We've got a group of family restaurants that wants robot waiters: a friendly figure with a face, lit eyes and two arms holding the food out in front. It fetches from the kitchen, says a few words at the table, and goes back when the guest sends it. We'd build about 120 a year. It's a mid-priced product: it has to pay for itself against wages, but guests see it from half a metre, so it can't look cheap.

The floors already have a magnetic strip 50 mm wide, laid in loops, with 125 kHz cards at the tables. Floors are tiled, with ramps up to 1:12. The food goes in the group's own catering pan, 600 x 360 mm over the rim and 70 deep, and it has to be rated for 10 kg of food. Tables are 750 high; keep the pan's rim within 20 mm of that. Stay inside 820 wide, 1,100 long and 1,350 high, and under 65 kg so two people can lift it into a van. It should cruise at 0.7 m/s and run five hours on a charge from their existing 24 V chargers.

Safety is what the owners ask about first. It stops for people in its way. If someone hits the stop button or the power dies, it halts within 0.5 m and stays put, on a ramp too. Children will lean on the front of the tray: 150 N there mustn't tip it over. Soup will get spilled on it. There are no technicians on site, so batteries and fuses must be reachable without taking the figure apart.

# The design

**1. What the load does to the machine**

The pan decides most of this design. It is 360 mm deep and must clear the body, so its middle lies 490 mm ahead of the body's axis. The cases I size for are:
- 10 kg of food plus a 2 kg pan: about 60 N on each arm.
- 150 N on the front edge, taken by one arm if the child leans on a corner.
- A 1:12 ramp at the mass limit: (65 + 10) kg x 9.81 x 0.083 = 61 N.
- A stop from 0.7 m/s with no power.

**2. Driven wheels behind, castors in the nose**

Two driven wheels steer by their difference in speed. Central wheels with castors at both ends would lose grip at the foot of a ramp. Driven wheels in front would carry more weight, but then little room would be left for the strip sensor ahead of them. With the axle 105 mm behind the body's axis, the sensor leads it by 253 mm, which steadies the steering.

The price is grip: with a full pan only about 149 N rests on each driven wheel. The castors stand 216 mm apart, as far forward as they can swivel inside the skirt. The skirt swells at the rear to cover a track of 488 mm.

**3. Catching a tip before it becomes a fall**

A longer base runs on under the pan, nearer to guests' feet. This one is therefore kept short, and four tabs of the chassis plate are bent down as skids: 11 mm over the floor at the nose, 9 at the flanks, 13 at the tail. The nose skid is about 96 mm ahead of the trailing castors' contact, so a 1:12 ramp takes 8 of its 11 mm.

The batteries sit low, 120 mm behind the body's axis. Lead-acid suits this place: a lighter battery would need more ballast. A steel bar of 50 x 50 x 250 mm, 4.9 kg, is screwed under the plate's tail, because without it a child's 150 N on the front edge would lift the tail.

**4. Drive, suspension and brakes**

A 106 mm wheel at 150 rpm gives 0.83 m/s. Two motors rated 1.47 N m push with 2 x 1.47 / 0.053 = 55 N, and with 140 N at their 3.7 N m peak. A ramp at the mass limit therefore runs them above their rating for a short time.

Each motor has a spring-applied brake of 0.12 N m. Through the 20:1 gearbox the pair gives 2 x 2.4 / 0.053 = 91 N, against 61 N on the ramp. Shorting the motors would slow the robot but not hold it.

Each wheel runs on its own axle in two 6201 bearings, 22 mm apart between centres, with the tyre 26 mm outboard. At 250 N on the wheel the outer bearing carries 250 x 48 / 22 = 545 N, well within its static rating of 3.1 kN. An Oldham coupling keeps this load off the gearhead.

Four rigid wheels would rock on tiles. Each drive therefore hangs in a swing arm with a spring of 44.6 N/mm, 18.4 at the wheel. Rubber stops limit travel to 5.7 mm down and 4.6 up, so the pan stays nearly level.

**5. Arms that don't move**

Driven shoulders would each have to hold 60 N x 0.46 m = 28 N m all day, only to keep a pan at one height. Fixed arms do that without motors. Their cores are welded from 25 x 3 square tube, ending in a solid 18 mm bar that takes the pan rail.

With 150 N on one corner:
- Arm tube, at the hole for the rear cover screw: 109 N m over about 1,000 mm³ = 109 MPa.
- Frame post of 25 x 2 tube, at a panel-screw hole, if it takes everything: 126 N m / 890 mm³ = 142 MPa, against a yield of 235.
- Shoulder: two M8 bolts on a tube whose flat is 13 mm wide. 126 N m / (2 x 6.5 mm) = 9.7 kN each, so they must be tightened to a set torque. That force alone loads their 12 x 1.5 mm sleeves to as much as 196 MPa of the 235, and tightening scatters, so torque and wall have to be worked out together.

Two dowels place each arm. A flat aluminium guard ties the rails together and runs round the pan's front corners.

**6. A skin for 120 a year**

Injection moulds for a barrel half a metre across would never pay back, and hand lay-up costs too much labour. Skirt, barrel, head, arm covers and hands are rotationally moulded in PA6, 3 to 4 mm thick, then opened on a router. Shallow shapes (shoulder cap, collar, door) are vacuum formed in ABS.

Such mouldings scatter in size, so neither pan nor head rests on them. The arms have 4 mm of room all round in the barrel, and the shell nuts bear on metal sleeves. The head stands on four posts from the steel frame.

**7. Keeping soup out**

Foam tape seats and seals each arm lid. Foam also closes the elbows, and covers the slots where the rails enter the hands from above and beside. A foam dam under the shoulder cap turns water away from the barrel's mouth. Arms and hands drain at the bottom.

**8. Power, senses and stopping**

Two 12 V, 22 Ah blocks hold 528 Wh; an estimated 62 W for five hours takes 310 Wh, or 59%. The stop button, the key and the charger's plug each drop one relay, which cuts the motors and closes the brakes.

A range sensor under each front corner of the guard watches the way ahead. A bar and a card reader under the chassis read strip and cards, and a touch pad on each hand sends the robot back.

The fuses, motor drivers and main board stand on one upright panel behind a 210 x 340 mm door, which the batteries also pass. Motor leads keep slack for the suspension. The barrel's 24 V wires meet in one coded plug, and the leads from pads and range sensors unplug at both ends.

**9. Making it**

- Laser-cut and bent: chassis, swing arms and battery box in S235; deck, panels, lids and brackets in 5052. No tooling, and changes are cheap.
- Sawn, drilled and tapped: the tail weight.
- Sawn and welded: frame and arm cores. Dowel seats are cut after welding, because welding moves them.
- Turned: axles (C45, ground on their seats), housings, hubs, pillars, posts and spring parts.
- Moulded onto the hub: polyurethane tyres.
- Bought: gear motors with brakes and encoders, couplings, bearings, castors, batteries, switchgear, sensors, lights and voice module.

**10. Putting it together**

1. Build each drive on its swing arm and each arm on its core.
2. Fit castors, pillars, tail weight, drives, springs and floor sensors to the chassis plate.
3. Add battery box, deck, and the frame with its wired panel.
4. Lower skirt and barrel onto the deck's studs.
5. Lift the batteries in through the door and strap them down.
6. Push the arms in through the shoulders, lower them onto their dowels and bolt them; add the guard and its warning label.
7. Fit cap, collar, head, door and pan.

Drives, castors and floor sensors come off from below. Batteries, fuses and the panel's boards come out through the door, which four screws hold.

**11. Check against the brief**

- Size: met, 742 x 975 x 1,195 mm of 820 x 1,100 x 1,350.
- Mass: budget 55 kg, and perhaps 61 with the shells as thick as they are; to be weighed. The wider base and a heavier tail must come out of the 4 kg left.
- Pan and its height: met, rim at 759 mm, within 750 ± 20.
- 10 kg: met by calculation, 28 N m / 890 mm³ = 31 MPa in each frame post against 235.
- Speed: met, 0.83 m/s available for 0.7.
- Five hours: met on paper; to be tested with aged batteries. The charge socket is rated 29 V and 10 A; the chargers' plugs must be matched to it, and the group asked if they suit sealed lead-acid at about 6 A.
- Strip and cards: provided for; tracking to be tested.
- Ramp: the motors suffice, with 140 N at their peak against 61, and the nose skid at its foot and the flank skids at its crest clear by 2 to 3 mm empty. A full pan tips the body forward on its springs and takes 0.7 mm of that at the nose; to be tested. Braking downhill costs it (57 - 45.5 x 53 / 70) / 18.4 x 96 / 314 = 0.4 mm more, as the brakes' torque on the 70 mm swing arms holds the tail down in part. That leaves about 2 mm; with the skids 2 mm lower, nothing would be left. The tail skid is still too low. It is 135 mm behind the axle, so as the driven wheels start up a ramp it loses 135 x 0.083 = 11.2 of its 13 mm. Empty, the springs sink by (191 - 172) / 18.4 x 449 / 314 = 1.5 mm there, which leaves 0.3 mm: it must go up to 15 mm.
- Stopping: on the level, 91 N on 75 kg gives 0.20 m plus reaction time. Down a 1:12 ramp only 30 N is left over. With 0.1 s of free rolling first, that takes 0.84 m from 0.7 m/s, which is too long. A floor card before each ramp therefore tells the robot to take it at 0.4 m/s, from where it stops in 0.33 m: met by calculation, as long as the card is read and the brakes, hot and worn, still give 0.106 N m, which their maker must confirm; to be tested. A missed card brings back the 0.84 m, so a tilt sensor must be added. These cards come with the robot. Brakes of 0.1 N m would leave 14 N and need 0.67 m. Once it has stopped, the brakes can hold it there, with 91 N against 61. Braking moves about 114 N off the driven wheels, so the tyres need friction of about 91 / (298 - 114) = 0.49; without the tail weight it would be 0.8. Dry tile should give it, wet tile may not; to be tested.
- Stopping for people: to be tested. Up to 0.43 m ahead of the guard only the ultrasonic pair on the barrel watches the middle; if it misses a child, a third range sensor is needed.
- 150 N on the front edge: met by calculation on the level. Without the tail weight the tail would lift at about 140 N and the nose skid would land. The weight's 48 N act 0.40 m behind the castors' contact and the edge is 0.48 m ahead of it, so the tail stays down to 140 + 48 x 0.40 / 0.48 = 180 N. Nose down on a 1:12 ramp, with the centre of mass 0.39 m up, 61 x 0.39 / 0.48 = 50 N of that is lost and the braked wheels would lift: the tail must gain at least 2.5 kg. It should overturn near 270 N; to be tested. At 150 N the springs still let the edge dip by about 7 mm, so soup may slop from a full bowl. That could scald the child; to be tested, and the wheels' droop cut if it does slop.
- Spills: to be tested, once foam rings close the 4 mm gaps round the shoulders, plugs the collar plate's four key holes, a seal the 1 mm gap round the door, and a hood the door's finger hole.
- Batteries and fuses: met, through the door.
- Face, lit eyes and voice: drawn; finish and loudness to be judged on a sample.
- Cost: not costed; it must be set against the wages saved.

Known weak spots: an adult's full weight on the pan overturns it, as does a sideways shove of about 150 N at pan height. Against the shove the base must grow wider, within the 820 mm allowed. That is missed: how far wheels, castors and flank skids must spread, and the skirt with them, has to be worked out. An adult on the front edge overturns it too, from about 270 N, so a label on the guard warns guests not to lean on it. Whether that is enough must be asked of the owners. Turning on the spot sweeps a radius of about 0.85 m, because the pan is so far ahead of the axle. The looped routes avoid that.

The model that follows lacks the wider base, the higher tail skid, the heavier tail, the tilt sensor and the seals against spills, and all of them hold up its release.

design.py (build123d, millimetres) builds the pieces and their assembly, and ends with product, the parts list, where each made piece names the folder of its shop programs. Its other words: bodies: what moves as one, the first standing still; joins: how the copies of a body hold; joints: a tree, each at 0 in the pose drawn; stops: copies that meet at the end of a range; rolls: how it runs on the floor; springs: their two ends; cables: drawn only; order: each copy with the way it comes from, and how far; show: about six seconds of the product at work; along: threaded on before the wire is fixed; carries: the load of its use; yearly: how many are made in a year; spec: the ratings, loads, sizes and flows of such a product; drives: what moves each axis; tools: tool points with their payload. Part 1 of 4:

FILE: design.py
"""Tray-carrying restaurant waiter robot: a strip-following differential drive under a barrel body with a fixed head and fixed arms."""
import functools
import math

from build123d import *


BASE = (Align.CENTER, Align.CENTER, Align.MIN)
TOP = (Align.CENTER, Align.CENTER, Align.MAX)
SIDES = (-1, 1)  # the robot faces -y: its right side, then its left
UP, DOWN, AHEAD, BACK = (0, 0, 1), (0, 0, -1), (0, -1, 0), (0, 1, 0)
CLEAR = {3: 3.4, 4: 4.5, 5: 5.5, 6: 6.6, 8: 9}  # clearance holes
PITCH = {3: 0.5, 4: 0.7, 5: 0.8, 6: 1, 8: 1.25}
CLINCH_HOLE = {3: 4.2, 4: 5.4, 5: 6.4}  # for self-clinching standoffs and nuts
RIVET_HOLE, RIVET_HEAD = {3: 5, 4: 6, 5: 7}, {3: 0.8, 4: 1, 5: 1}  # for blind rivet nuts, and the height of their heads
GROMMET_HOLE, LEAD_HOLE = 25, 13  # the leads pass with their plugs on
EDGE_R = 6  # on hem, arms and hands
ROTO_FILLET = 2.2  # the melt rounds inside corners

HEM_Z, BULGE_Z, WAIST_Z = 25, 69, 245
SKIRT_T = 4
SKIRT_TUCK = 18  # the hem turns in under the widest line
# from nose to tail in even steps: widest radius, fullness of the flank, ledge round the barrel; the wheel arches swell out behind a crease
SKIRT_PLAN = [(352, 1.9, 2), (352, 1.9, 2), (352, 1.9, 2), (350, 1.9, 2), (345, 1.9, 2), (336.5, 1.85, 2), (326, 1.8, 2), (314.5, 1.8, 2), (303.5, 1.75, 2), (294, 1.65, 2), (289, 1.65, 2), (297, 3, 6),
              (303, 3.8, 10), (309, 4.1, 11.5), (316, 4.3, 12.5), (324, 4.5, 13.5), (330.5, 4.6, 14), (332, 4.55, 13.5), (327.5, 4.4, 12), (316, 4, 9), (302, 3.6, 6), (291, 3.35, 3.5), (283, 3.2, 2), (279, 3.2, 2), (278, 3.2, 2)]
SKIRT_STEPS = 2 * (len(SKIRT_PLAN) - 1)
HEM_LEDGE = 6  # all that is left of the floor
WAIST_WAYS = [(250, 448, 80), (400, 110, 20)]  # cross-shaped opening between skirt and barrel, which passes over the frame: width, depth, corner
SHELL_STUDS, SHELL_STUD_L = [(sx * 145, sy * 115) for sx in SIDES for sy in SIDES], 25  # in the deck
SHELL_SLEEVE_D, SHELL_FLANGE = 10, (20, 2)  # each nut is tightened to 4 N m on a sleeve that stands on the deck; its flange only keeps both shells down
SHELL_HOLE = SHELL_SLEEVE_D + 1

# ---- Barrel, shoulder cap, collar
BARREL_T = 4
TILT = 8  # shoulder line, collar and head lean forward
CREASE_Y, CREASE_Z = 6, 835
# height, set-back, lean, half width, half depth
BARREL_ROWS = [(WAIST_Z, 0, 0, 234, 256), (360, 0, 0, 238, 261), (480, 0, 0, 240, 264), (600, 1, 2, 238, 264), (720, 3, 5, 232, 261), (CREASE_Z, CREASE_Y, TILT, 222, 256)]
MOUTH_R, MOUTH_STRETCH = 185, 30  # oval opening under the cap; it slides on the tips of the neck plate
SHOULDER = Plane(Location((0, CREASE_Y, CREASE_Z), (TILT, 0, 0)))
NECK_Y = 14  # neck axis behind the middle of the shoulder line
CAP_T, CAP_SIDE_T, CAP_H = 2.45, 2.6, 46  # the top thins most in forming
SEAM = 0.8  # the collar's trimmed rim stands off its plate
CAP_SEAM, CAP_POST = 1.5, 28  # the cap lies on the shoulders of four screwed posts, which set this gap over each barrel as moulded
CAP_SEAL, CAP_SEAL_H = 6, 3.2  # a square foam strip stands on the barrel's ledge as a dam; the cap squeezes its outer edge to this height
CAP_ROWS = [(0, 0, *BARREL_ROWS[-1][3:]), (CAP_H / 2, NECK_Y / 2, 200, 226), (CAP_H, NECK_Y, 172, 188)]  # height, set-back, half width, half depth
COLLAR_T, COLLAR_H = 2.6, 34
COLLAR_FOOT, COLLAR_RIM = (170, 186), (186, 204)
THROAT_D = 200  # opening in cap and collar
CAP_POSTS = (126, 141)  # across and along, from the neck axis
CAP_SCREWS = [(s * x, s * y) for s in SIDES for x, y in ((CAP_POSTS[0], 0), (0, CAP_POSTS[1]))]
POST_FLATS, POST_SPIGOT_D, POST_TAPS = 17, 12, (17, 12)  # the spigot passes cap and collar, so that the spider is screwed to metal, with 5 N m; threads from below and above
POST_SPIGOT, POST_HOLE = CAP_T + COLLAR_T, POST_SPIGOT_D + 1
COLLAR_SCREW_RING = (165, 180)
COLLAR_SCREWS = [(COLLAR_SCREW_RING[0] * math.cos(math.radians(a)), COLLAR_SCREW_RING[1] * math.sin(math.radians(a))) for a in range(0, 360, 45)]
SPIDER_T, SPIDER_RING, SPIDER_ARM = 3, 24, 18  # a ring on the posts with a cranked arm under each collar screw; their widths
SPIDER_RISER, SPIDER_TIP = 14, 9  # inside and outside the screw
COLLAR_PLATE_T = 3
NECK_D, NECK_WALL, NECK_H = 180, 3, 18
NECK_SCREW_R = NECK_D / 2 - NECK_WALL - 2.5  # just inside the neck ring, which the screws centre
NECK_SCREWS = [(sx * NECK_SCREW_R / math.sqrt(2), sy * NECK_SCREW_R / math.sqrt(2)) for sx in SIDES for sy in SIDES]

# ---- Head
HEAD_R, HEAD_T = 158, 3.5
HEAD_DROP = 98  # from its middle down to its flat underside
HEAD_HOLE_D, HEAD_SCREW_R = 206, 112
HEAD_SCREWS = [(HEAD_SCREW_R * math.cos(math.radians(a)), HEAD_SCREW_R * math.sin(math.radians(a))) for a in (30, 150, 210, 330)]
HEAD_PLATE_D, HEAD_PLATE_T = 244, 2
COLLAR_TOP = CAP_H + COLLAR_H + COLLAR_PLATE_T
HEAD_FLOOR = COLLAR_TOP + NECK_H + HEAD_PLATE_T
HEAD_MIDDLE = HEAD_FLOOR + RIVET_HEAD[4] + HEAD_DROP
VISOR_RISE = 25  # its axis points so far above the level
VISOR_TIP, VISOR_BROW, VISOR_CHIN, VISOR_CORNER = (148, 5), 78, -74, 12  # from that axis
WINDOW_CORNER = 11
VISOR_T, VISOR_GLUE, VISOR_GAP, VISOR_LEDGE, REBATE = 1.5, 0.1, 0.6, 8, 1
VISOR_R = HEAD_R - REBATE + VISOR_GLUE  # its hollow side
EYE_X, EYE_H, MATRIX, MATRIX_T = 48, 120, 48, 7  # 8 x 8 dot matrices; height above the head's underside
EYE_BOARD, EYE_BOARD_DROP = (66, 92), 12  # the board's middle lies below the matrix
EYE_HOLES = [(sx * 28, sy * 41) for sx in SIDES for sy in SIDES]
FACE_Y, FACE_T, FACE_W, FACE_H, FACE_FOOT = -35, 2, 172, 162, 40  # black bracket behind the eyes
FACE_SCREWS = [(s * 35, -10) for s in SIDES]
EYE_LEAD_H = 36
SPEAKER_Y, SPEAKER, SPEAKER_PITCH = -96, 40, 32  # it speaks downward, under the chin
SPEAKER_SLOT, SPEAKER_SLOTS, SPEAKER_SLOT_Y = (20, 4), (6, 4), -101  # size; pitch and count; all ahead of the neck ring
SPEAKER_NOTCH = (SPEAKER + 4, SPEAKER + 4, 4)  # in the head's underside
MIC_AT, MIC_PORT = (60, -75), 5  # it listens through the head plate, outside the neck ring
SPEAKER_HOLES = [(sx * SPEAKER_PITCH / 2, sy * SPEAKER_PITCH / 2) for sx in SIDES for sy in SIDES]
VOICE_AT, VOICE_PITCH, NECK_GROMMET_Y = (0, 70), 52, 24

# ---- Panel parts on the barrel: across, height
SONAR_Z, SONAR_PITCH, SONAR_D = 345, 30, 16
STOP_AT, KEY_AT, BUTTON_AT, DISPLAY_AT = (-72, 787), (80, 792), (0, 836), (0, 792)
MAIN_SWITCH_AT, CHARGE_AT = (83, 315), (-80, 315)
ROUND_PARTS = [(STOP_AT, 22), (KEY_AT, 22), (BUTTON_AT, 16), (MAIN_SWITCH_AT, 22), (CHARGE_AT, 17)]  # with their threads' diameters
BLOCK_DEEP = {16: 24, 17: 30, 22: 43}  # their contact blocks
PANEL_PLAY = 0.3
DISPLAY_CUT, DISPLAY_R = (52, 27), 3.5
LAMP_H, LAMP_LEAD_D, LAMP_TAPE = 16, 8, 0.15  # tail lamp, up the shoulder slope

# ---- Flush service door behind the left arm, for batteries, fuses and boards
DOOR, DOOR_R, DOOR_GAP, DOOR_T = (210, 340), 20, 1, 3.7  # the opening
DOOR_Z, DOOR_TURN = 460, 20
FINGER_D, FINGER_Y = 22, 140  # a hole to hold it by, which also airs the batteries
DOOR_PLANE = Plane(Location((0, 0, DOOR_Z), (90, 90 + DOOR_TURN, 0)))  # z points out, y up
TAB, TAB_T, TAB_X, TAB_SCREW, TAB_GLUE = (16, 56), 2, 65, 14, 0.2
TABS = [(sx * TAB_X, sy) for sx in SIDES for sy in SIDES]  # across, and on the lower or upper edge

# ---- Arms, pan and cradle
TUBE, FRAME_WALL, CORE_WALL = 25, 2, 3  # square tube EN 10219; the pan's weight twists beam and arm cores
TUBE_CORNER = 2  # its outside radius, in walls; the standard allows 1.6 to 2.4
ARM_X, SHOULDER_Y, CORE_Z = 322, -28, 746
STUB_D, STUB_Z, STUB_FROM = 86, 770, 212
STUB_HOLE = STUB_D + 8  # in the barrel: room for the mouldings' scatter, and to lift the arm over its dowels
ARM_T, LID_T, SLEEVE_T = 3, 2, 2
LID_GAP, GLUE_LINE = RIVET_HEAD[3], 0.15  # double-sided foam tape fills the gap: it seats the lid all round and seals it
SEAL_T, NUT_ROOM = 1.2, 9  # foam behind the elbow plate, squeezed to the height of the rivet nuts' heads; the holes for these
ARM_BACK, ARM_KNEE, ELBOW_Y = 18, -175, -281
ARM_TOP = [(ARM_BACK, 814), (ARM_KNEE, 776), (ELBOW_Y, 769)]
ARM_BELLY = [(ELBOW_Y, 692), (-215, 680), (-120, 678), (-35, 697), (ARM_BACK, 733)]
ARM_INNER = [(281, ARM_BACK), (281, -75), (291, ELBOW_Y)]
ARM_OUTER_X = 360
ARM_OUTER = [(ARM_OUTER_X, ELBOW_Y), (ARM_OUTER_X, ARM_BACK)]
ARM_HATCH, ARM_HATCH_AT, ARM_HATCH_R = (48, 274), (328, -131), 9  # under the lid
ARM_DRAIN, ARM_DRAIN_D = (ARM_X, -155, 676), 8  # under the belly's lowest line
LEAD_LOW, LEAD_HIGH = CORE_Z - 23.5, STUB_Z + 2  # the leads of touch pad and range sensor, in wrist and shoulder
NOTCH_W = TUBE + 1
ARM_NOTCHES = [(ARM_INNER[0][0], SHOULDER_Y, CORE_Z - NOTCH_W / 2), (ARM_X, ELBOW_Y, LEAD_LOW - 8.5)]
LID_SCREWS = [(290, -85), (295, -215)]
ELBOW_T, ELBOW_SCREWS = 3, [(352, 758), (352, 700), (299, 700)]  # the plate that closes the arm's front; across, height
ELBOW_FACE = ELBOW_Y - RIVET_HEAD[3] - ELBOW_T
ARM_SCREWS_Y, BRACKET_T, BRACKET_LEG = (-105, -215), 2, 26
CORE_FROM, CORE_END = 50, -385
CORE_BOLTS_X, CORE_DOWELS_X = (76, 138), (58, 156)
DOWEL_D, DOWEL_L, DOWEL_PLAY = 6, 28, 0.1  # pressed through the beam, a slip fit in the arm; both are reamed after welding
DOWEL_SEAT = DOWEL_D - 0.03  # in the beam, by an undersize reamer
DOWEL_SLOT, DOWEL_LEAD = 9, 0.5  # the outer dowel only points the arm, and has a slot; the inner one's hole is countersunk
KNEE = (42, 31)  # plate in the core's mitre, which keeps both tubes square under the pan's twist
BAR, BAR_R, BAR_FROM, BAR_END = 18, 1, -345, -515  # solid end of the arm core
BAR_X = ARM_X - (TUBE - BAR) / 2 + CORE_WALL  # it lies against the tube's inner wall
BAR_SPIGOT_D, SEAM_WAY = 21, (6, 1)  # in the tube its corners are turned off, for inside radii up to 4.2, and a groove on the outboard face passes the tube's seam
PLUG_D, PLUG_HOLES = 10, (11, 29)  # the bar is plug welded through these
WRIST_D, WRIST_Z, WRIST_END = 56, 738, -408
CUFF_D, CUFF_T = 64, 3
WRIST_L, STUB_L = ELBOW_FACE - CUFF_T - WRIST_END, ARM_INNER[0][0] - CUFF_T - STUB_FROM
HAND_AXIS, HAND_INNER, HAND_TOP = (304, 754), 302, 771
HAND_R, HAND_Y, HAND_BACK_R, HAND_BACK = 67, -473, 34, -372  # a ball in front that tapers to the wrist
HAND_STUD, TOUCH_D, TOUCH_T = (326, -458), 40, 1.5
HAND_BORE, HAND_BORE_END, HAND_SLOT, HAND_SLOT_R = WRIST_D + 1.2, WRIST_END - 6, (104, 17), 3.5
HAND_SEAL_T, HAND_SEAL_W, HAND_SEAL_GRIP = 0.8, 5.5, 0.2  # a foam lip covers the slot above and beside the rail
HAND_DRAIN, HAND_DRAIN_D, HAND_LEAD = (309, HAND_Y, HAND_AXIS[1] - HAND_R), 6, (HAND_Y, 720)  # the range sensor's lead enters under the rail
TOUCH_PLUG = 13  # from the pad's middle to its socket
HAND_HOLES = [(HAND_STUD[0], CLEAR[5]), (HAND_STUD[0] + TOUCH_PLUG, 10)]  # for its screw and that socket
HAND_POST = HAND_TOP - ARM_T - CORE_Z - BAR / 2
RAIL_T, RAIL_INNER, RAIL_BACK = 15, 280, -300
PAN_STOP, PAN_STOP_L = (286, -307.5), 24  # a pin 2 behind each rear corner of the rim
PAN_STOP_SEAT = DOWEL_D - 0.02  # the m6 pin is pressed into the rail; by an undersize reamer
RAIL_ROOT, RAIL_BOLTS_Y = (-414, -512), (-428, -498)
RAIL_TOP = CORE_Z + RAIL_T / 2
PAN, PAN_Y, PAN_DEEP, PAN_T = (600, 360), -490, 68, 0.8
PAN_MOUTH, PAN_FLOOR = (550, 314), (528, 294)
PAN_BUFFERS, BUFFER_T = [(286, -360), (286, -620)], 3
PAN_Z = RAIL_TOP + BUFFER_T
TRAY, TRAY_Y, TRAY_DEEP = (350, 240), -472, 22
GUARD_W, GUARD_T, GUARD_BACK, GUARD_R = 12, 10, -546, 5
GUARD_X, GUARD_Y = PAN[0] / 2 + 2, PAN_Y - PAN[1] / 2 - 2  # its inner edges
GUARD_SCREWS = [(GUARD_X + 5, y) for y in (-560, -648)]
WARNING = (180, 10, 0.3)  # label on the guard's front
GUARD_SLOT, GUARD_WASHER = (10, 6), (4.3, 12, 1.6)  # in the rails: each welded arm may lie 3 off sideways and 1 lengthwise
RAIL_NOSE, RAIL_UNDER = GUARD_Y + 2, RAIL_TOP - RAIL_T
RANGE = (42, RAIL_T, 13)  # the black block under each corner of the guard
RANGE_X, RANGE_SCREWS, RANGE_SUNK, RANGE_TAP = (RAIL_INNER + GUARD_X + GUARD_W) / 2, (-9, 9), 3, 8  # screwed to the rail's end
RANGE_SOCKET, RANGE_SOCKET_X = (6, 8), RAIL_INNER - 4  # on its back, beside the rail
RANGE_LEAD, LEAD_CLIP = 3.5, (289, -590)  # its lead runs so far under the rail, through a clip

# ---- Chassis, decks and frame
STEEL_T, DECK_T = 4, 3
CHASSIS_Z = 100  # the castors' height
CHASSIS_TOP = CHASSIS_Z + STEEL_T
CHASSIS_PLAN, CHASSIS_R = [(150, -276), (214, -185), (214, 170), (150, 222)], 25
# Tabs of the plate are bent down as skids. They clear a ramp of 1:12, the tail's by only 0.3 until it is raised to 15, and meet the floor if someone hangs on the pan or shoves it.
SKID_R = 6
SKIDS = [(270, 305, 0, 210, 11), (0, 228, -115, 60, 9), (180, 228, 115, 60, 9), (90, 240, 0, 150, 13)]  # the way it faces, its outside, its middle along the edge, width, height over the floor
TAIL_WEIGHT, TAIL_WEIGHT_Y = (250, 50, 50), 193  # under the plate, behind the motors: it keeps the tail down when a child leans on the guard
TAIL_WEIGHT_SCREWS = [(s * 110, TAIL_WEIGHT_Y) for s in SIDES]  # beside the battery box
DECK_TOP = WAIST_Z - SKIRT_T
DECK_R, DECK_STRETCH = 214, 24
PILLAR_D, PILLAR_STUD, PILLAR_TAP, PILLAR_CROSS = 16, 16, 20, 5
RELIEF_D, RELIEF_W = 6.2, 2.5
PILLAR_L = DECK_TOP - DECK_T - CHASSIS_TOP
PILLAR_X, PILLARS_Y = 108, (-130, 85)
PILLARS = [(s * PILLAR_X, y) for s in SIDES for y in PILLARS_Y]
BATTERY_Y = 120  # as far back as the waist allows, against the pan's load
FOOT_Y, FOOT_L, BEAM_L = -145, 282, 330
FRAME_Z, BEAM_Z = DECK_TOP + TUBE, CORE_Z - TUBE
POST_L = BEAM_Z - TUBE / 2 - FRAME_Z
PANEL_SCREWS_Z = (300, 660)
NECK_PLATE_H, NECK_ARMS, NECK_TIP = 4, (30, 40), 14  # above the shoulder line; widths of its arms; their tips reach so far below that line
NECK_REACH = (MOUTH_R - 1.2, MOUTH_R + MOUTH_STRETCH - 2.5)
NECK_TUBE_L = CREASE_Z + (SHOULDER_Y - CREASE_Y) * math.tan(math.radians(TILT)) + NECK_PLATE_H / math.cos(math.radians(TILT)) - BEAM_Z - TUBE / 2
VENT = 5  # lets the gas out of a tube that is welded shut
BOLT_SLEEVE, SCREW_SLEEVE = (12, 1.5), (8, 1)  # diameter and wall; welded flush into a tube wherever a screw would squeeze it
KNEE_CUT = STEEL_T / math.sqrt(2)
TUBES = {  # wall, length, holes (place and diameter), mitre
    "frame foot": (FRAME_WALL, FOOT_L, [*((y - FOOT_Y, BOLT_SLEEVE[0]) for y in PILLARS_Y), (BATTERY_Y - FOOT_Y, RIVET_HOLE[5])], 0),
    "frame post": (FRAME_WALL, POST_L, [(z - FRAME_Z, RIVET_HOLE[5]) for z in PANEL_SCREWS_Z], 0),
    "shoulder beam": (CORE_WALL, BEAM_L, [(BEAM_L / 2 + s * x, BOLT_SLEEVE[0]) for s in SIDES for x in CORE_BOLTS_X], 0),
    "neck tube": (FRAME_WALL, NECK_TUBE_L, [(NECK_TUBE_L / 2, VENT)], -TILT),
    "shoulder tube": (CORE_WALL, ARM_X - CORE_FROM - KNEE_CUT, [(x - CORE_FROM, BOLT_SLEEVE[0]) for x in CORE_BOLTS_X], -45),
    "arm tube": (CORE_WALL, SHOULDER_Y - CORE_END - KNEE_CUT, [*((x, PLUG_D) for x in PLUG_HOLES), *((y - CORE_END, SCREW_SLEEVE[0]) for y in ARM_SCREWS_Y)], 45),
}
BEAM_DOWELS, ARM_DOWELS = [BEAM_L / 2 + s * x for s in SIDES for x in CORE_DOWELS_X], [x - CORE_FROM for x in CORE_DOWELS_X]  # along their tubes
CASTORS = [(s * 108, -233) for s in SIDES]  # as far ahead and apart as they can swivel in the skirt's nose
CASTOR_D, CASTOR_TRAIL, CASTOR_HOLES = 75, 24, (61.5, 51.5)
CASTOR_BOLTS = [(x + sx * CASTOR_HOLES[0] / 2, y + sy * CASTOR_HOLES[1] / 2) for x, y in CASTORS for sx in SIDES for sy in SIDES]
WELD_NUT_HOLE = 8  # takes the collar of a DIN 929 M6
DECK_GROMMETS = [(-50, 5), (50, 5), (0, 5)]
CHASSIS_GROMMETS = [*DECK_GROMMETS[:2], (0, -130)]

# ---- Drive units
WHEEL_D, WHEEL_W, TRACK, RIM_D = 106, 30, 488, 90
AXLE_Y, AXLE_Z = 105, WHEEL_D / 2  # in the skirt's arches: the wheels carry the tail, and all the weight counts against the pan's load
LEVER, SPRING_LEVER = 70, 45  # from the pivot back to the axle, and forward to the spring
PIVOT_Y = AXLE_Y - LEVER
SPRING_Y = PIVOT_Y - SPRING_LEVER
MOTOR_X, SWING_W, SWING_TOP = 146, 73, 92
SWING_X = MOTOR_X + SWING_W / 2
SWING_SIDE = [(SPRING_Y - 21, SWING_TOP), (SPRING_Y - 21, 78), (PIVOT_Y - 16, 34), (AXLE_Y - 26, 18), (AXLE_Y + 27, 18), (AXLE_Y + 27, SWING_TOP)]
TRAVEL_STOPS = [(SWING_X + 20, PIVOT_Y - 55), (SWING_X, AXLE_Y)]  # 5.7 of droop and 4.6 of bump: all four wheels stay down on an uneven floor, and the body can heel only a degree
BUMP_D = 12
PIVOT_D, PIVOT_L, BUSH_D, BUSH_FLANGE = 10, 80, 12, 1
SUPPORT_W, SUPPORT_L = SWING_W + 2 * BUSH_FLANGE + 0.8, 50  # inside
SUPPORT_BORES = {-1: PIVOT_D + 0.2, 1: 8.2}  # for the pivot screw's shoulder and thread; it is drawn out inboard, under the skirt
SUPPORT_SCREWS = [(sx * 22, sy * 15) for sx in SIDES for sy in SIDES]
SPRING_D, SPRING_WIRE, SPRING_COILS, SPRING_FREE, SPRING_L = 25, 3.8, 5, 47, 41  # 44.6 N/mm, 18.4 at the wheel, which presses with 191 N empty and 149 loaded
SEAT_T, SEAT_SPIGOT, SEAT_BORE = 3, 5, 6.2  # a lock nut under the seat sets the preload; it bears on the spring alone
CUP_D, CUP_T, CUP_RIM, CUP_SPIGOT_D, CUP_BORE = 29, 2, 3, 23, 16  # the guide bolt swings in its bore
MOTOR_D, GEARBOX_L, CAN_L, BRAKE_L, ENCODER_L = 42, 42, 67, 20, 14
BRAKE_D, ENCODER_D, ENCODER_PLUG = 40, 38, (8, 15, 6)
MOTOR_BOSS, MOTOR_PCD, MOTOR_CLEAR, MOTOR_SHAFT, MOTOR_SHAFT_L = 25, 32, 4.3, 8, 22
COUPLING_X, COUPLING_D, COUPLING_L, COUPLING_GRIP = MOTOR_X + 10, 25, 30, 12
AXLE_D, AXLE_TAIL_D, AXLE_COLLAR_D, AXLE_END = 12, 10, 16, TRACK / 2 + 8
AXLE_GRIP, HUB_PLAY = 0.01, 0.02  # k6 in the bearings, g6 in the hub
AXLE_X = COUPLING_X + COUPLING_L - COUPLING_GRIP
BEARING_D, BEARING_W = 32, 10  # 6201-2RS
BEARING_GRIP, BEARING_SLIP = 0.02, 0.02  # the outer one is held between shoulder and circlip in an N7 seat; the inner one floats in an H7 seat
SPACER_L, SPACER_BORE = 12, AXLE_D + 0.2
BEARING_X = MOTOR_X + 45
BEARING_OUT = BEARING_X + 2 * BEARING_W + SPACER_L
HOUSING_X, HOUSING_END, HOUSING_D, HOUSING_WEB_D, HOUSING_FLOAT = BEARING_X - 3, BEARING_OUT + 4, 38, 27, 1.5
FLANGE_D, FLANGE_T, FLANGE_PCD = 64, 5, 52
CIRCLIP_T, CIRCLIP_GROOVE, GROOVE_W = 1.2, 33.7, 1.3  # DIN 472, bore 32
KEY, KEY_L, KEY_X, KEY_SUNK = 4, 12, BEARING_OUT + 10, 2.5  # DIN 6885 A 4 x 4
KEY_SEAT = KEY - 0.02  # P9
HUB_BOSS_D, HUB_POCKET_D, HUB_POCKET, END_WASHER_T = 18, 70, 6, 3

# ---- Supply and electronics
BATTERY = (181, 77, 167)  # 12 V 22 Ah blocks
BATTERIES_Y = [BATTERY_Y + s * BATTERY[1] / 2 for s in SIDES]
LOOP_W, LOOP_T, LOOP_BIGHT, LOOP_GRIP = 25, 1.2, 35, 80  # a webbing band is tied tight round each block, with a bight to lift it by
BOX_T, BOX_H = 1.5, 30
MAT, MAT_T = (175, 22), 4  # a strip on each side of each loop
BOX_PAD, BOX_PLAY = (48, 18, 4), 3  # foam on each wall, squeezed to the play
BOX_IN = (BATTERY[0] + 2 * BOX_PLAY, 2 * BATTERY[1] + 2 * BOX_PLAY)
BOX_PADS = [(0, -55), (0, 55), (90, 0), (180, -55), (180, 55), (270, 0)]  # the wall's turn, and the place along it
BATTERY_WAY = (BATTERY[0] + 9, 2 * BATTERY[1] + 9)  # through the deck
BOX_SCREWS = [(s * 40, y) for s in SIDES for y in BATTERIES_Y]
BATTERY_Z = CHASSIS_TOP + BOX_T + MAT_T
BATTERY_TOP = BATTERY_Z + BATTERY[2]
STRAP_T, STRAP_W = 2, 36  # it lies along the joint between the blocks, from one frame foot to the other
STRAP_Z = FRAME_Z + RIVET_HEAD[5]
STRAP_PAD, PAD_SQUEEZE = 10, 3  # foam, which takes up the blocks' 2 mm of scatter
STRAP_SCREWS = [(s * PILLAR_X, BATTERY_Y) for s in SIDES]
HANGER_T, HANGER_W, HANGER_L, HANGER_Y, HANGER_Z = 2, 116, 72, -128, 46
HANGER_SCREWS = [(s * 74, y) for s in SIDES for y in (-124, -100)]
GUIDE, GUIDE_Y, READER, READER_Y = (180, 28, 17), -148, (96, 40, 17), -111
GLAND_D, GLAND_L, GLAND_HOLE = 10, 10, 16  # on top of both sensors; their plugs pass the hole
SENSOR_SCREWS = [(s * 38, y) for y in (GUIDE_Y, READER_Y) for s in SIDES]
# All switchgear and boards stand on one upright panel and face backward, in sight and reach of the door. Places on it: across, height
PANEL, PANEL_T, PANEL_Z = (2 * PILLAR_X + TUBE, 410), 2, 481
PANEL_Y = SHOULDER_Y - TUBE / 2 - RIVET_HEAD[5]  # the face that carries them
PANEL_SCREWS = [(s * PILLAR_X, z) for s in SIDES for z in PANEL_SCREWS_Z]
DIN_Z, DIN_L, DIN_H = 445, 180, 7.5  # EN 60715 top-hat rail 35 x 7.5
DIN_X = dict(breaker=72, key_fuse=54, charge_fuse=36, drive_fuse=18, relay=-9, converter=-36, terminals=-63)
DIN_STOP_X, DIN_STOP_W = 85, 8
DIN_SCREWS = [(s * 80, DIN_Z) for s in SIDES]
HARNESS_AT, HARNESS_POLES, HARNESS_PITCH, HARNESS_FIXING = (48, 548), 7, 7.62, 70  # one coded plug for all the barrel's 24 V wires
HARNESS_SCREWS = [(HARNESS_AT[0] + s * HARNESS_FIXING / 2, HARNESS_AT[1]) for s in SIDES]
BOARD_T, BOARD_R, BOARD_HOLE, STANDOFF_L, PLUG_H = 1.6, 2, 3.2, 10, 7
DRIVER_BOARD, DRIVER_X, DRIVER_Z = (72, 76), 50, 322
DRIVER_HOLES = [(sx * 32, sy * 34) for sx in SIDES for sy in SIDES]
MAIN_BOARD, MAIN_Z = (150, 96), 628
MAIN_HOLES = [(x, s * y) for x, y in ((-70, 43), (0, 31), (70, 43)) for s in SIDES]
PANEL_STANDOFFS = [*((s * DRIVER_X + x, DRIVER_Z + y) for s in SIDES for x, y in DRIVER_HOLES), *((x, MAIN_Z + y) for x, y in MAIN_HOLES), *HARNESS_SCREWS]
# plugs, from the middle of their boards; the main board's first row is its lower one
MAIN_PLUGS = dict(right_encoder=(-57, 40), right_driver=(-40, 40), supply=(-25, 40), relay=(-12, 40), guide=(6, 40), reader=(22, 40), left_driver=(40, 40), left_encoder=(57, 40),
                  right_hand=(-58, -40), sonar=(-42, -40), eyes=(-22, -40), voice=(-5, -40), button=(10, -40), lamp=(23, -40), display=(40, -40), left_hand=(58, -40), right_range=(-58, -27), left_range=(58, -27))
DRIVER_PLUGS = dict(supply=(-20, 29), control=(0, 32), motor=(0, -31))
EYE_PLUGS = dict(inlet=(-11, -40), outlet=(11, -40))
CLIP_WAY, CLIP_WALL, CLIP_FOOT = (18.5, 9.5), 1.2, 2  # cable clips that open by hand: two rows of four leads
POST_CLIPS_Z = (400, 520)  # on the back of each post
WALL_CLIPS = [(70, HARNESS_AT[1], 90), (35, HARNESS_AT[1], 90), (0, 420, 0), (180, 620, 180)]  # inside the barrel: degrees from the back toward the right, height, turn


# ======== Helpers
def both_sides(half):
    return [*half, *((-x, y) for x, y in reversed(half))]


def oval(radius, stretch):
    with BuildSketch() as flat:
        SlotCenterToCenter(2 * stretch, 2 * radius, rotation=90)
    return flat.sketch


def bent_strip(line, t):
    """The section of a sheet with square bends, inside radius one thickness, about its middle line."""
    points = [Vector(p) for p in line]
    ways = [(b - a).normalized() for a, b in zip(points, points[1:])]
    lefts = [Vector(-w.Y, w.X) * t / 2 for w in ways]
    shifts = [lefts[0], *(a + b for a, b in zip(lefts, lefts[1:])), lefts[-1]]
    with BuildSketch() as strip:
        Polygon(*[p - s for p, s in zip(points, shifts)], *[p + s for p, s in zip(points, shifts)][::-1], align=None)
        for p, s, a, b in zip(points[1:], shifts[1:], ways, ways[1:]):
            inward = s * a.cross(b).Z
            fillet(strip.vertices().sort_by_distance(p + inward)[0], t)
            fillet(strip.vertices().sort_by_distance(p - inward)[0], 2 * t)
    return strip.sketch


def turned(profile):
    """A solid of revolution about z from (radius, z) corners."""
    with BuildPart() as body:
        with BuildSketch(Plane.XZ):
            Polygon(*profile, align=None)
        revolve(axis=Axis.Z)
    return body.part


def facing(point, way, x_dir=None):
    return Plane(origin=point, x_dir=x_dir, z_dir=way).location


def across(side, x, y=AXLE_Y, z=AXLE_Z):
    """A place on a cross axis: z points outboard, x down."""
    return facing((side * x, y, z), (side, 0, 0), DOWN)


def on_neck(h, x=0, y=0):
    return SHOULDER.location * Pos(x, NECK_Y + y, h)


def skin_plane(body, start, way):
    """The plane that touches a body where a line from outside meets it; its x is level."""
    point, normal = min(body.find_intersection_points(Axis(start, way)), key=lambda hit: (hit[0] - Vector(start)).length)
    normal = -normal if normal.dot(Vector(way)) > 0 else normal
    return Plane(point, Vector(UP).cross(normal), normal)


@functools.cache
def on_barrel(x, z, back=1):
    return skin_plane(barrel_body(), (x, back * 500, z), (0, -back, 0))


@functools.cache
def lamp_plane():
    return skin_plane(oval_loft(CAP_ROWS), (0, 500, LAMP_H), (0, -1, 0))


# ======== Skirt and torso
def skirt_point(step, z):
    """The outer skin at a height, so many steps from the tail."""
    step += SKIRT_STEPS // 2
    widest, full, ledge = SKIRT_PLAN[min(step % SKIRT_STEPS, -step % SKIRT_STEPS)]
    angle = math.tau * step / SKIRT_STEPS
    top = ledge + 1 / math.hypot(math.sin(angle) / BARREL_ROWS[0][3], math.cos(angle) / BARREL_ROWS[0][4])
    if z < BULGE_Z:
        r = widest - SKIRT_TUCK * ((BULGE_Z - z) / (BULGE_Z - HEM_Z)) ** 2
    else:
        r = widest - (widest - top) * ((z - BULGE_Z) / (WAIST_Z - BULGE_Z)) ** full
    return Vector(r * math.sin(angle), -r * math.cos(angle), z)


@functools.cache
def skirt_body(wall=0):
    """The skirt as a solid or, with a wall, the room inside it."""
    sections = []
    for z in (HEM_Z + wall + (WAIST_Z - HEM_Z - 2 * wall) * k / 13 for k in range(14)):
        ring = []
        for step in range(SKIRT_STEPS):
            normal = (skirt_point(step + 1, z) - skirt_point(step - 1, z)).cross(skirt_point(step, z + 1) - skirt_point(step, z - 1)).normalized()
            level = Vector(normal.X, normal.Y, 0)
            ring.append(skirt_point(step, z) - level * wall / level.length ** 2)
        sections.append(Face(Wire([Edge.make_spline(ring, periodic=True, parameters=list(range(SKIRT_STEPS + 1)))])))
    with BuildPart() as body:
        loft(sections)
        fillet(body.faces().sort_by(Axis.Z)[0].edges(), EDGE_R - wall)
    return body.part


def skirt_floor_opening():
    ring = [Vector(p.X, p.Y) for p in (skirt_point(step, HEM_Z) for step in range(SKIRT_STEPS))]
    return Face(Wire([Edge.make_spline([p - p.normalized() * HEM_LEDGE for p in ring], periodic=True, parameters=list(range(SKIRT_STEPS + 1)))]))


def waist_openings():
    with BuildSketch() as openings:
        for way in WAIST_WAYS:
            RectangleRounded(*way)
        with Locations(*SHELL_STUDS):
            Circle(SHELL_HOLE / 2)
    return Pos(0, 0, WAIST_Z) * openings.sketch


def make_skirt():
    with BuildPart() as skirt:
        add(skirt_body())
        add(skirt_body(SKIRT_T), mode=Mode.SUBTRACT)
        extrude(Pos(0, 0, HEM_Z) * skirt_floor_opening(), amount=SKIRT_T + 1, both=True, mode=Mode.SUBTRACT)
        extrude(waist_openings(), amount=2 * SKIRT_T, both=True, mode=Mode.SUBTRACT)
    return skirt.part


@functools.cache
def barrel_body(wall=0):
    with BuildPart() as body:
        for k, (z, y, lean, rx, ry) in enumerate(BARREL_ROWS):
            inward = wall * ((k == 0) - (k == len(BARREL_ROWS) - 1))
            with BuildSketch(Plane(Location((0, y, z + inward), (lean, 0, 0)))):
                Ellipse(rx - wall, ry - wall)
        loft()
        if wall:
            fillet(body.faces().filter_by(GeomType.PLANE).edges(), ROTO_FILLET)
    return body.part


def shell_sleeve_profile():
    """(radius, z) from the deck up."""
    r, (flange, t), grip = SHELL_SLEEVE_D / 2, SHELL_FLANGE, SKIRT_T + BARREL_T
    return [(r - 0.5, 0), (r, 0.5), (r, grip), (flange / 2, grip), (flange / 2, grip + t)]


def make_shell_sleeve():
    profile = shell_sleeve_profile()
    with BuildPart() as piece:
        add(turned([(0, 0), *profile, (0, profile[-1][1])]))
        Hole(CLEAR[5] / 2)
    return piece.part


def sonar_plane():
    return on_barrel(0, SONAR_Z, -1)


def display_plane():
    return on_barrel(*DISPLAY_AT)


def make_barrel():
    with BuildPart() as barrel:
        add(barrel_body())
        add(barrel_body(BARREL_T), mode=Mode.SUBTRACT)
        extrude(waist_openings(), amount=BARREL_T + 1, both=True, mode=Mode.SUBTRACT)
        with BuildSketch(SHOULDER):
            add(oval(MOUTH_R, MOUTH_STRETCH))
        extrude(amount=BARREL_T + 1, both=True, mode=Mode.SUBTRACT)
        with BuildSketch(Plane.YZ):  # shoulders
            with Locations((SHOULDER_Y, STUB_Z)):
                Circle(STUB_HOLE / 2)
        extrude(amount=ARM_X, both=True, mode=Mode.SUBTRACT)
        with BuildSketch(sonar_plane()):
            with GridLocations(0, SONAR_PITCH, 1, 2):
                Circle(SONAR_D / 2 + PANEL_PLAY)
        extrude(amount=3 * BARREL_T, both=True, mode=Mode.SUBTRACT)
        with BuildSketch(Plane(display_plane().origin, (1, 0, 0), BACK)):
            RectangleRounded(*DISPLAY_CUT, DISPLAY_R)
        extrude(amount=3 * BARREL_T, both=True, mode=Mode.SUBTRACT)
        for place, d in ROUND_PARTS:
            with Locations(on_barrel(*place).location):
                Cylinder((d + PANEL_PLAY) / 2, 6 * BARREL_T, mode=Mode.SUBTRACT)
        extrude(DOOR_PLANE * door_outline(), amount=ARM_X, mode=Mode.SUBTRACT)
    return barrel.part


def door_outline(gap=0):
    with BuildSketch() as outline:
        RectangleRounded(DOOR[0] - 2 * gap, DOOR[1] - 2 * gap, DOOR_R - gap)
    return outline.sketch


@functools.cache
def tab_place(x, edge):
    """A tab on the barrel's inside, across the door's edge: z points out, y toward the door's middle."""
    wall = skin_plane(barrel_body(BARREL_T), DOOR_PLANE.from_local_coords((x, edge * DOOR[1] / 2, 500)), -DOOR_PLANE.z_dir)
    return wall.location * Location((0, 0, -TAB_GLUE), (0, 0, 90 + 90 * edge))


def door_screw(x, edge):
    """On the door's outside, in the door's frame."""
    return DOOR_PLANE.location.inverse() * tab_place(x, edge) * Pos(0, TAB_SCREW, TAB_GLUE + DOOR_T)


def make_door():
    with BuildPart() as door:
        extrude(door_outline(DOOR_GAP), amount=ARM_X)
        add(DOOR_PLANE.to_local_coords(barrel_body(BARREL_T - DOOR_T)), mode=Mode.INTERSECT)
        add(DOOR_PLANE.to_local_coords(barrel_body(BARREL_T)), mode=Mode.SUBTRACT)
        with Locations(*[door_screw(*tab) for tab in TABS]):
            Hole(CLEAR[5] / 2, 2 * DOOR_T)
        with Locations((0, FINGER_Y)):
            Hole(FINGER_D / 2, ARM_X)
    return door.part


def make_door_tab():
    with BuildPart() as tab:
        with BuildSketch():
            RectangleRounded(*TAB, 4)
            with Locations((0, TAB_SCREW)):
                Circle(CLINCH_HOLE[4] / 2, mode=Mode.SUBTRACT)
        extrude(amount=-TAB_T)
    return tab.part


def oval_loft(rows):
    """A solid through level ellipses: height, set-back, half width, half depth."""
    with BuildPart() as body:
        for h, y, rx, ry in rows:
            with BuildSketch(Plane.XY.offset(h)):
                with Locations((0, y)):
                    Ellipse(rx, ry)
        loft()
    return body.part


def cap_inside(h):
    """The cap's inside at a height: that height, set-back, half width, half depth."""
    u = 2 * h / CAP_H - 1
    size, slope = zip(*((b + (c - a) / 2 * u + ((a + c) / 2 - b) * u * u, (c - a + 2 * (a + c - 2 * b) * u) / CAP_H) for a, b, c in list(zip(*CAP_ROWS))[1:]))
    front, back = (CAP_SIDE_T * math.hypot(1, slope[2] + s * slope[0]) for s in SIDES)
    return h, size[0] + (front - back) / 2, size[1] - CAP_SIDE_T * math.hypot(1, slope[1]), size[2] - (front + back) / 2


def cap_room(below):
    """The room under the cap, run on so far below its rim."""
    return oval_loft([cap_inside(h) for h in (-below, CAP_H / 2, CAP_H - CAP_T)])


def make_cap_seal():
    _, y, rx, ry = cap_inside(CAP_SEAL_H)
    with BuildPart() as seal:
        with BuildSketch():
            with Locations((0, y)):
                Ellipse(rx, ry)
                Ellipse(rx - CAP_SEAL, ry - CAP_SEAL, mode=Mode.SUBTRACT)
        extrude(amount=CAP_SEAL)
    return seal.part


def post_spigot_profile():
    """(radius, z) from the top down to the shoulder."""
    r, top = POST_SPIGOT_D / 2, CAP_POST + POST_SPIGOT
    return [(r - 0.5, top), (r, top - 0.5), (r, CAP_POST)]


def make_cap_post():
    profile = post_spigot_profile()
    top = profile[0][1]
    with BuildPart() as post:
        add(hex_prism(POST_FLATS, CAP_POST))
        add(turned([(0, top), *profile, (0, CAP_POST)]))
        Hole((6 - PITCH[6]) / 2)
        for end, depth in zip((FLIP, Pos(0, 0, top)), POST_TAPS):
            with Locations(end):
                Cylinder(6 / 2, depth, align=TOP, mode=Mode.SUBTRACT)
    return post.part


def make_shoulder_cap():
    with BuildPart() as cap:
        add(oval_loft(CAP_ROWS))
        add(cap_room(2), mode=Mode.SUBTRACT)
        split(bisect_by=Plane.XY.offset(CAP_SEAM))
        with BuildSketch(Plane.XY.offset(CAP_H)):
            with Locations((0, NECK_Y)):
                Circle(THROAT_D / 2)
                with Locations(*CAP_SCREWS):
                    Circle(POST_HOLE / 2)
        extrude(amount=2 * CAP_T, both=True, mode=Mode.SUBTRACT)
        with Locations(lamp_plane().location):
            Cylinder(LAMP_LEAD_D / 2, 6 * CAP_T, mode=Mode.SUBTRACT)
    return cap.part


def collar_room(above):
    flare = [(rim - foot) / COLLAR_H for foot, rim in zip(COLLAR_FOOT, COLLAR_RIM)]
    return oval_loft([(h, 0, *(foot + f * h - COLLAR_T * math.hypot(1, f) for foot, f in zip(COLLAR_FOOT, flare))) for h in (COLLAR_T, COLLAR_H + above)])


def make_collar():
    with BuildPart() as collar:
        add(oval_loft([(0, 0, *COLLAR_FOOT), (COLLAR_H, 0, *COLLAR_RIM)]))
        fillet(collar.edges().sort_by(Axis.Z)[0], 4)
        add(collar_room(2), mode=Mode.SUBTRACT)
        split(bisect_by=Plane.XY.offset(COLLAR_H - SEAM), keep=Keep.BOTTOM)
        Hole(THROAT_D / 2)
        with Locations(*CAP_SCREWS):
            Hole(POST_HOLE / 2)
    return collar.part


def make_collar_spider():
    t, rise = SPIDER_T, COLLAR_H - COLLAR_T - SPIDER_T / 2
    with BuildPart() as spider:
        with BuildSketch():
            Ellipse(*(r + SPIDER_RING / 2 for r in CAP_POSTS))
        extrude(amount=t)
        for x, y in COLLAR_SCREWS:
            reach = math.hypot(x, y)
            with BuildSketch(Plane((0, 0, 0), (x, y, 0), (y, -x, 0))):
                add(bent_strip([(CAP_POSTS[0], t / 2), (reach - SPIDER_RISER, t / 2), (reach - SPIDER_RISER, rise), (reach + SPIDER_TIP, rise)], t))
            extrude(amount=SPIDER_ARM / 2, both=True)
        with BuildSketch():
            Ellipse(*(r - SPIDER_RING / 2 for r in CAP_POSTS))
            add(holes_in((CAP_SCREWS, CLEAR[6]), (COLLAR_SCREWS, CLINCH_HOLE[4])))
        extrude(amount=COLLAR_H, mode=Mode.SUBTRACT)
    return spider.part


def make_collar_plate():
    with BuildPart() as plate:
        with BuildSketch():
            Ellipse(*COLLAR_RIM)
            with Locations((0, NECK_GROMMET_Y)):
                Circle(GROMMET_HOLE / 2, mode=Mode.SUBTRACT)
            with Locations(*NECK_SCREWS):
                Circle(CLEAR[4] / 2, mode=Mode.SUBTRACT)
            with Locations(*COLLAR_SCREWS):  # a size wider, for the scatter of the spider's bends
                Circle(CLEAR[5] / 2, mode=Mode.SUBTRACT)
            with Locations(*HEAD_SCREWS):  # the key reaches the head's screws through these
                Circle(3, mode=Mode.SUBTRACT)
        extrude(amount=COLLAR_PLATE_T)
    return plate.part


def make_neck_ring():
    with BuildPart() as ring:
        with BuildSketch():
            Circle(NECK_D / 2)
            Circle(NECK_D / 2 - NECK_WALL, mode=Mode.SUBTRACT)
        extrude(amount=NECK_H)
    return ring.part


# ======== Head
VISOR_PLANE = Plane(Location((0, 0, 0), (90 - VISOR_RISE, 0, 0)))  # z points out through the visor's middle


def visor_outline(grow=0, corner=VISOR_CORNER):
    """The eye-shaped outline, seen along the visor's axis."""
    half, level = VISOR_TIP
    with BuildSketch() as eye:
        with BuildLine():
            for crown in (VISOR_BROW, VISOR_CHIN):
                ThreePointArc((-half, level), (0, crown), (half, level))
        make_face()
        fillet(eye.vertices(), corner)
        if grow:
            offset(amount=grow)
    return eye.sketch


def head_window():
    return visor_outline(-VISOR_LEDGE, VISOR_LEDGE + WINDOW_CORNER)


def ball(radius):
    with BuildPart() as body:
        with Locations(VISOR_PLANE.location):
            Sphere(radius, rotation=(0, 0, 90))
    return body.part


def rebate_ramp():
    """Inside the head the rebate's step runs out in a ramp."""
    edge, floor = visor_outline(VISOR_GAP).wire(), HEAD_R - REBATE
    foot, crest = [], []
    for k in range(120):
        p, along = edge @ (k / 120), edge % (k / 120)
        radial = Vector(p.X, p.Y, math.sqrt(floor ** 2 - p.dot(p))) / floor
        away = along.cross(Vector(UP)) * math.copysign(1, along.cross(Vector(UP)).dot(p))
        away = (away - radial * away.dot(radial)).normalized()
        foot.append(radial * (floor - HEAD_T - 0.5) - away * 2.2)
        crest.append(radial * (floor - 1.5) + away * 5.5)
    rings = [Wire([Edge.make_spline(ring, periodic=True, parameters=list(range(121)))]) for ring in (foot, crest, [Vector(p.X, p.Y, 2 * HEAD_R) for p in crest])]
    return Solid.make_loft([Vertex(0, 0, 0), *rings], ruled=True)


@functools.cache
def head_body(wall=0):
    """The head as a solid or, with its wall, the room inside it; the visor's rebate is moulded in."""
    with BuildPart() as rebate:
        if wall:
            add(VISOR_PLANE * rebate_ramp())
        else:
            extrude(VISOR_PLANE * visor_outline(VISOR_GAP), amount=2 * HEAD_R)
        add(ball(HEAD_R - REBATE - wall), mode=Mode.SUBTRACT)
    with BuildPart() as body:
        add(ball(HEAD_R - wall))
        split(bisect_by=Plane.XY.offset(wall - HEAD_DROP))
        add(rebate.part, mode=Mode.SUBTRACT)
    return body.part


def make_head():
    with BuildPart() as head:
        add(head_body())
        add(head_body(HEAD_T), mode=Mode.SUBTRACT)
        extrude(VISOR_PLANE * head_window(), amount=2 * HEAD_R, mode=Mode.SUBTRACT)
        with BuildSketch(Plane.XY.offset(-HEAD_DROP)):
            Circle(HEAD_HOLE_D / 2)
            with Locations((0, SPEAKER_Y)):
                RectangleRounded(*SPEAKER_NOTCH)
            with Locations(*HEAD_SCREWS):
                Circle(RIVET_HOLE[4] / 2)
        extrude(amount=HEAD_T + 1, both=True, mode=Mode.SUBTRACT)
    return head.part


def make_visor():
    with BuildPart() as visor:
        extrude(visor_outline(), amount=2 * HEAD_R)
        Sphere(VISOR_R + VISOR_T, rotation=(90, 0, -90), mode=Mode.INTERSECT)
        Sphere(VISOR_R, rotation=(90, 0, -90), mode=Mode.SUBTRACT)
    return visor.part


def make_head_plate():
    with BuildPart() as plate:
        with BuildSketch():
            Circle(HEAD_PLATE_D / 2)
            with Locations((0, NECK_GROMMET_Y)):
                Circle(GROMMET_HOLE / 2, mode=Mode.SUBTRACT)
            with Locations(*HEAD_SCREWS):
                Circle(CLEAR[4] / 2, mode=Mode.SUBTRACT)
            with Locations(*NECK_SCREWS, *FACE_SCREWS):
                Circle(CLINCH_HOLE[4] / 2, mode=Mode.SUBTRACT)
            with Locations(*[(VOICE_AT[0] + s * VOICE_PITCH / 2, VOICE_AT[1]) for s in SIDES]):
                Circle(CLINCH_HOLE[3] / 2, mode=Mode.SUBTRACT)
            with Locations((0, SPEAKER_Y)):
                with Locations(*SPEAKER_HOLES):
                    Circle(CLEAR[3] / 2, mode=Mode.SUBTRACT)
            with Locations((0, SPEAKER_SLOT_Y)):
                with GridLocations(SPEAKER_SLOTS[0], 0, SPEAKER_SLOTS[1], 1):
                    SlotOverall(*SPEAKER_SLOT, rotation=90, mode=Mode.SUBTRACT)
            with Locations(MIC_AT):
                Circle(MIC_PORT / 2, mode=Mode.SUBTRACT)
        extrude(amount=HEAD_PLATE_T)
    return plate.part


def face_plane(ahead=0):
    """The front of the eye bracket, in the head plate's frame; y is the height."""
    return Plane.XZ.offset(-FACE_Y + ahead)


def make_eye_bracket():
    middle = FACE_Y + FACE_T / 2
    with BuildPart() as bracket:
        with BuildSketch(Plane.YZ):
            add(bent_strip([(FACE_Y + FACE_FOOT, FACE_T / 2), (middle, FACE_T / 2), (middle, FACE_H)], FACE_T))
        extrude(amount=FACE_W / 2, both=True)
        fillet(bracket.edges().filter_by(Axis.Y).group_by(Axis.Z)[-1], 12)
        with Locations(*FACE_SCREWS):
            Hole(CLEAR[4] / 2)
        with BuildSketch(face_plane()):
            with Locations(*[(s * EYE_X + x, EYE_H - EYE_BOARD_DROP + y) for s in SIDES for x, y in EYE_HOLES]):
                Circle(CLINCH_HOLE[3] / 2)
            with Locations((-EYE_X, EYE_LEAD_H)):  # for the eyes' lead
                Circle(GROMMET_HOLE / 2)
        extrude(amount=-FACE_T, mode=Mode.SUBTRACT)
    return bracket.part

def bare_board(size, holes):
    with BuildPart() as board:
        with BuildSketch():
            RectangleRounded(*size, BOARD_R)
            with Locations(*holes):
                Circle(BOARD_HOLE / 2, mode=Mode.SUBTRACT)
        extrude(amount=BOARD_T)
    return board.part


def make_eye_board():
    return bare_board(EYE_BOARD, EYE_HOLES)


def make_driver_board():
    return bare_board(DRIVER_BOARD, DRIVER_HOLES)


def make_main_board():
    return bare_board(MAIN_BOARD, MAIN_HOLES)


# ======== Arms and cradle: drawn for the left side (+x), where they stand
def lid_plane(y):
    """The top of the lid at y."""
    (y0, z0), (y1, z1) = ARM_TOP[:2] if y > ARM_KNEE else ARM_TOP[1:]
    return Plane((0, y, z0 + (z1 - z0) * (y - y0) / (y1 - y0)), (1, 0, 0), (0, z1 - z0, y0 - y1))


def arm_plan(wall=0):
    with BuildSketch() as plan:
        Polygon(*ARM_INNER, *ARM_OUTER, align=None)
        if wall:
            offset(amount=-wall)
    return plan.sketch


def arm_body(wall=0):
    """The arm under its lid as a solid or, with a wall, the room in it."""
    with BuildPart() as body:
        with BuildSketch(Plane.YZ):
            with BuildLine():
                Polyline(ARM_BELLY[-1], *[(y, z - LID_T - LID_GAP) for y, z in ARM_TOP], ARM_BELLY[0])
                ThreePointArc(*ARM_BELLY[:3])
                ThreePointArc(*ARM_BELLY[2:])
            make_face()
            if wall:
                offset(amount=-wall)
        extrude(amount=2 * ARM_X)
        extrude(arm_plan(wall), amount=2 * CORE_Z, dir=UP, mode=Mode.INTERSECT)
        belly = body.faces().filter_by(GeomType.CYLINDER).filter_by_position(Axis.Z, 0, CORE_Z).edges()
        fillet([e for e in belly if e.geom_type != GeomType.LINE], EDGE_R - wall)
    return body.part


def arm_opening():
    with BuildSketch() as opening:
        with Locations(ARM_HATCH_AT):
            RectangleRounded(*ARM_HATCH, ARM_HATCH_R)
    return opening.sketch


@functools.cache
def make_left_arm_cover():
    with BuildPart() as cover:
        add(arm_body())
        add(arm_body(ARM_T), mode=Mode.SUBTRACT)
        extrude(Pos(0, 0, CORE_Z) * arm_opening(), amount=100, mode=Mode.SUBTRACT)
        for (x, y, floor), size in zip(ARM_NOTCHES, ((2 * NOTCH_W, NOTCH_W), (NOTCH_W, 2 * NOTCH_W))):  # the core drops into these
            with Locations((x, y, floor)):
                Box(*size, 100, align=BASE, mode=Mode.SUBTRACT)
        for x, y in LID_SCREWS:
            with Locations(lid_plane(y).location * Pos(x, 0, 0)):
                Hole(RIVET_HOLE[3] / 2, LID_T + LID_GAP + ARM_T + 1)
        with Locations(*[facing((x, ELBOW_Y, z), AHEAD) for x, z in ELBOW_SCREWS]):
            Hole(RIVET_HOLE[3] / 2, ARM_T + 1)
        with Locations(facing(ARM_DRAIN, DOWN)):
            Hole(ARM_DRAIN_D / 2, 2 * ARM_T)
    return cover.part


def make_right_arm_cover():
    return mirror(make_left_arm_cover(), Plane.YZ)


def lid_layer(below, t, screw_holes):
    """A kinked sheet with the lid's outline, whose top lies so far below the lid's."""
    (y0, _), _, (y1, _) = ARM_TOP
    upper, lower = lid_plane(y0), lid_plane(y1)
    bisector = (upper.z_dir + lower.z_dir) / (1 + upper.z_dir.dot(lower.z_dir))
    top, under = ([Vector(p) - Vector(n.Y, n.Z) * depth for p, n in zip(ARM_TOP, (upper.z_dir, bisector, lower.z_dir))] for depth in (below, below + t))
    with BuildPart() as layer:
        with BuildSketch(Plane.YZ) as section:
            Polygon(*top, *under[::-1], align=None)
            fillet(section.vertices().sort_by_distance(top[1])[0], LID_T + below)
            fillet(section.vertices().sort_by_distance(under[1])[0], LID_T + below + t)
        extrude(amount=2 * ARM_X)
        with BuildSketch():
            Polygon((ARM_INNER[0][0], ARM_BACK + 5), *ARM_INNER[1:], (ARM_INNER[2][0], ELBOW_Y - 5), (ARM_OUTER[0][0], ELBOW_Y - 5), *ARM_OUTER, (ARM_OUTER[1][0], ARM_BACK + 5), align=None)
        extrude(amount=2 * CORE_Z, mode=Mode.INTERSECT)
        for x, y in LID_SCREWS:
            with Locations(lid_plane(y).location * Pos(x, 0, 0)):
                Hole(screw_holes / 2, 2 * LID_T)
    return layer.part


@functools.cache
def make_left_arm_lid():
    return lid_layer(0, LID_T, CLEAR[3])


def make_right_arm_lid():
    return mirror(make_left_arm_lid(), Plane.YZ)


@functools.cache
def make_left_lid_tape():
    with BuildPart() as tape:
        add(lid_layer(LID_T, LID_GAP, NUT_ROOM))
        extrude(Pos(0, 0, CORE_Z) * arm_opening(), amount=100, mode=Mode.SUBTRACT)
    return tape.part


def make_right_lid_tape():
    return mirror(make_left_lid_tape(), Plane.YZ)


def make_cover_bracket():
    """Bonded inside the arm's outer wall; the origin lies under the core, midway between the screws."""
    wall, t = ARM_OUTER_X - ARM_T - ARM_X - BRACKET_T / 2, BRACKET_T
    pitch = ARM_SCREWS_Y[0] - ARM_SCREWS_Y[1]
    with BuildPart() as bracket:
        with BuildSketch(Plane.XZ):
            add(bent_strip([(-10, -t / 2), (wall, -t / 2), (wall, -BRACKET_LEG)], t))
        extrude(amount=pitch / 2 + 10, both=True)
        with GridLocations(0, pitch, 1, 2):
            Hole(CLINCH_HOLE[5] / 2)
    return bracket.part


def sleeve(d, wall, length):
    with BuildPart() as tube:
        Cylinder(d / 2, length, align=BASE)
        Hole(d / 2 - wall)
    return tube.part


def sleeve_plate(d, core, lead):
    """The end of a sleeve, which centres it on the core; x points down."""
    with BuildPart() as plate:
        with BuildSketch():
            Circle(d / 2)
            with Locations((core, 0)):
                RectangleRounded(TUBE + 1, TUBE + 1, (TUBE_CORNER - 0.5) * CORE_WALL, mode=Mode.SUBTRACT)
            with Locations((lead, 0)):
                Circle(LEAD_HOLE / 2, mode=Mode.SUBTRACT)  # for the hand's leads
        extrude(amount=CUFF_T)
    return plate.part


def make_shoulder_sleeve():
    return sleeve(STUB_D, SLEEVE_T, STUB_L)


def make_shoulder_plate():
    return sleeve_plate(STUB_D, STUB_Z - CORE_Z, STUB_Z - LEAD_HIGH)


def make_wrist_sleeve():
    return sleeve(WRIST_D, SLEEVE_T, WRIST_L)


def make_cuff():
    return sleeve_plate(CUFF_D, WRIST_Z - CORE_Z, WRIST_Z - LEAD_LOW)


def elbow_layer(t, screw_holes):
    """The origin lies on the wrist's axis; x points outboard and y up."""
    corners = [(x - ARM_X, z - WRIST_Z) for x, z in ((ARM_INNER[-1][0], ARM_BELLY[0][1]), (ARM_OUTER_X, ARM_BELLY[0][1]), (ARM_OUTER_X, ARM_TOP[-1][1]), (ARM_INNER[-1][0], ARM_TOP[-1][1]))]
    with BuildPart() as layer:
        with BuildSketch() as outline:
            Polygon(*corners, align=None)
            fillet(outline.vertices().group_by(Axis.Y)[0], EDGE_R)
            fillet(outline.vertices().group_by(Axis.Y)[-1], 1.5)
            add(holes_in(([(0, 0)], WRIST_D - 2 * SLEEVE_T - 2), ([(x - ARM_X, z - WRIST_Z) for x, z in ELBOW_SCREWS], screw_holes)), mode=Mode.SUBTRACT)
        extrude(amount=t / 2, both=True)
    return layer.part


def make_elbow_plate():
    return elbow_layer(ELBOW_T, CLEAR[3])


def make_elbow_seal():
    return elbow_layer(SEAL_T, NUT_ROOM)
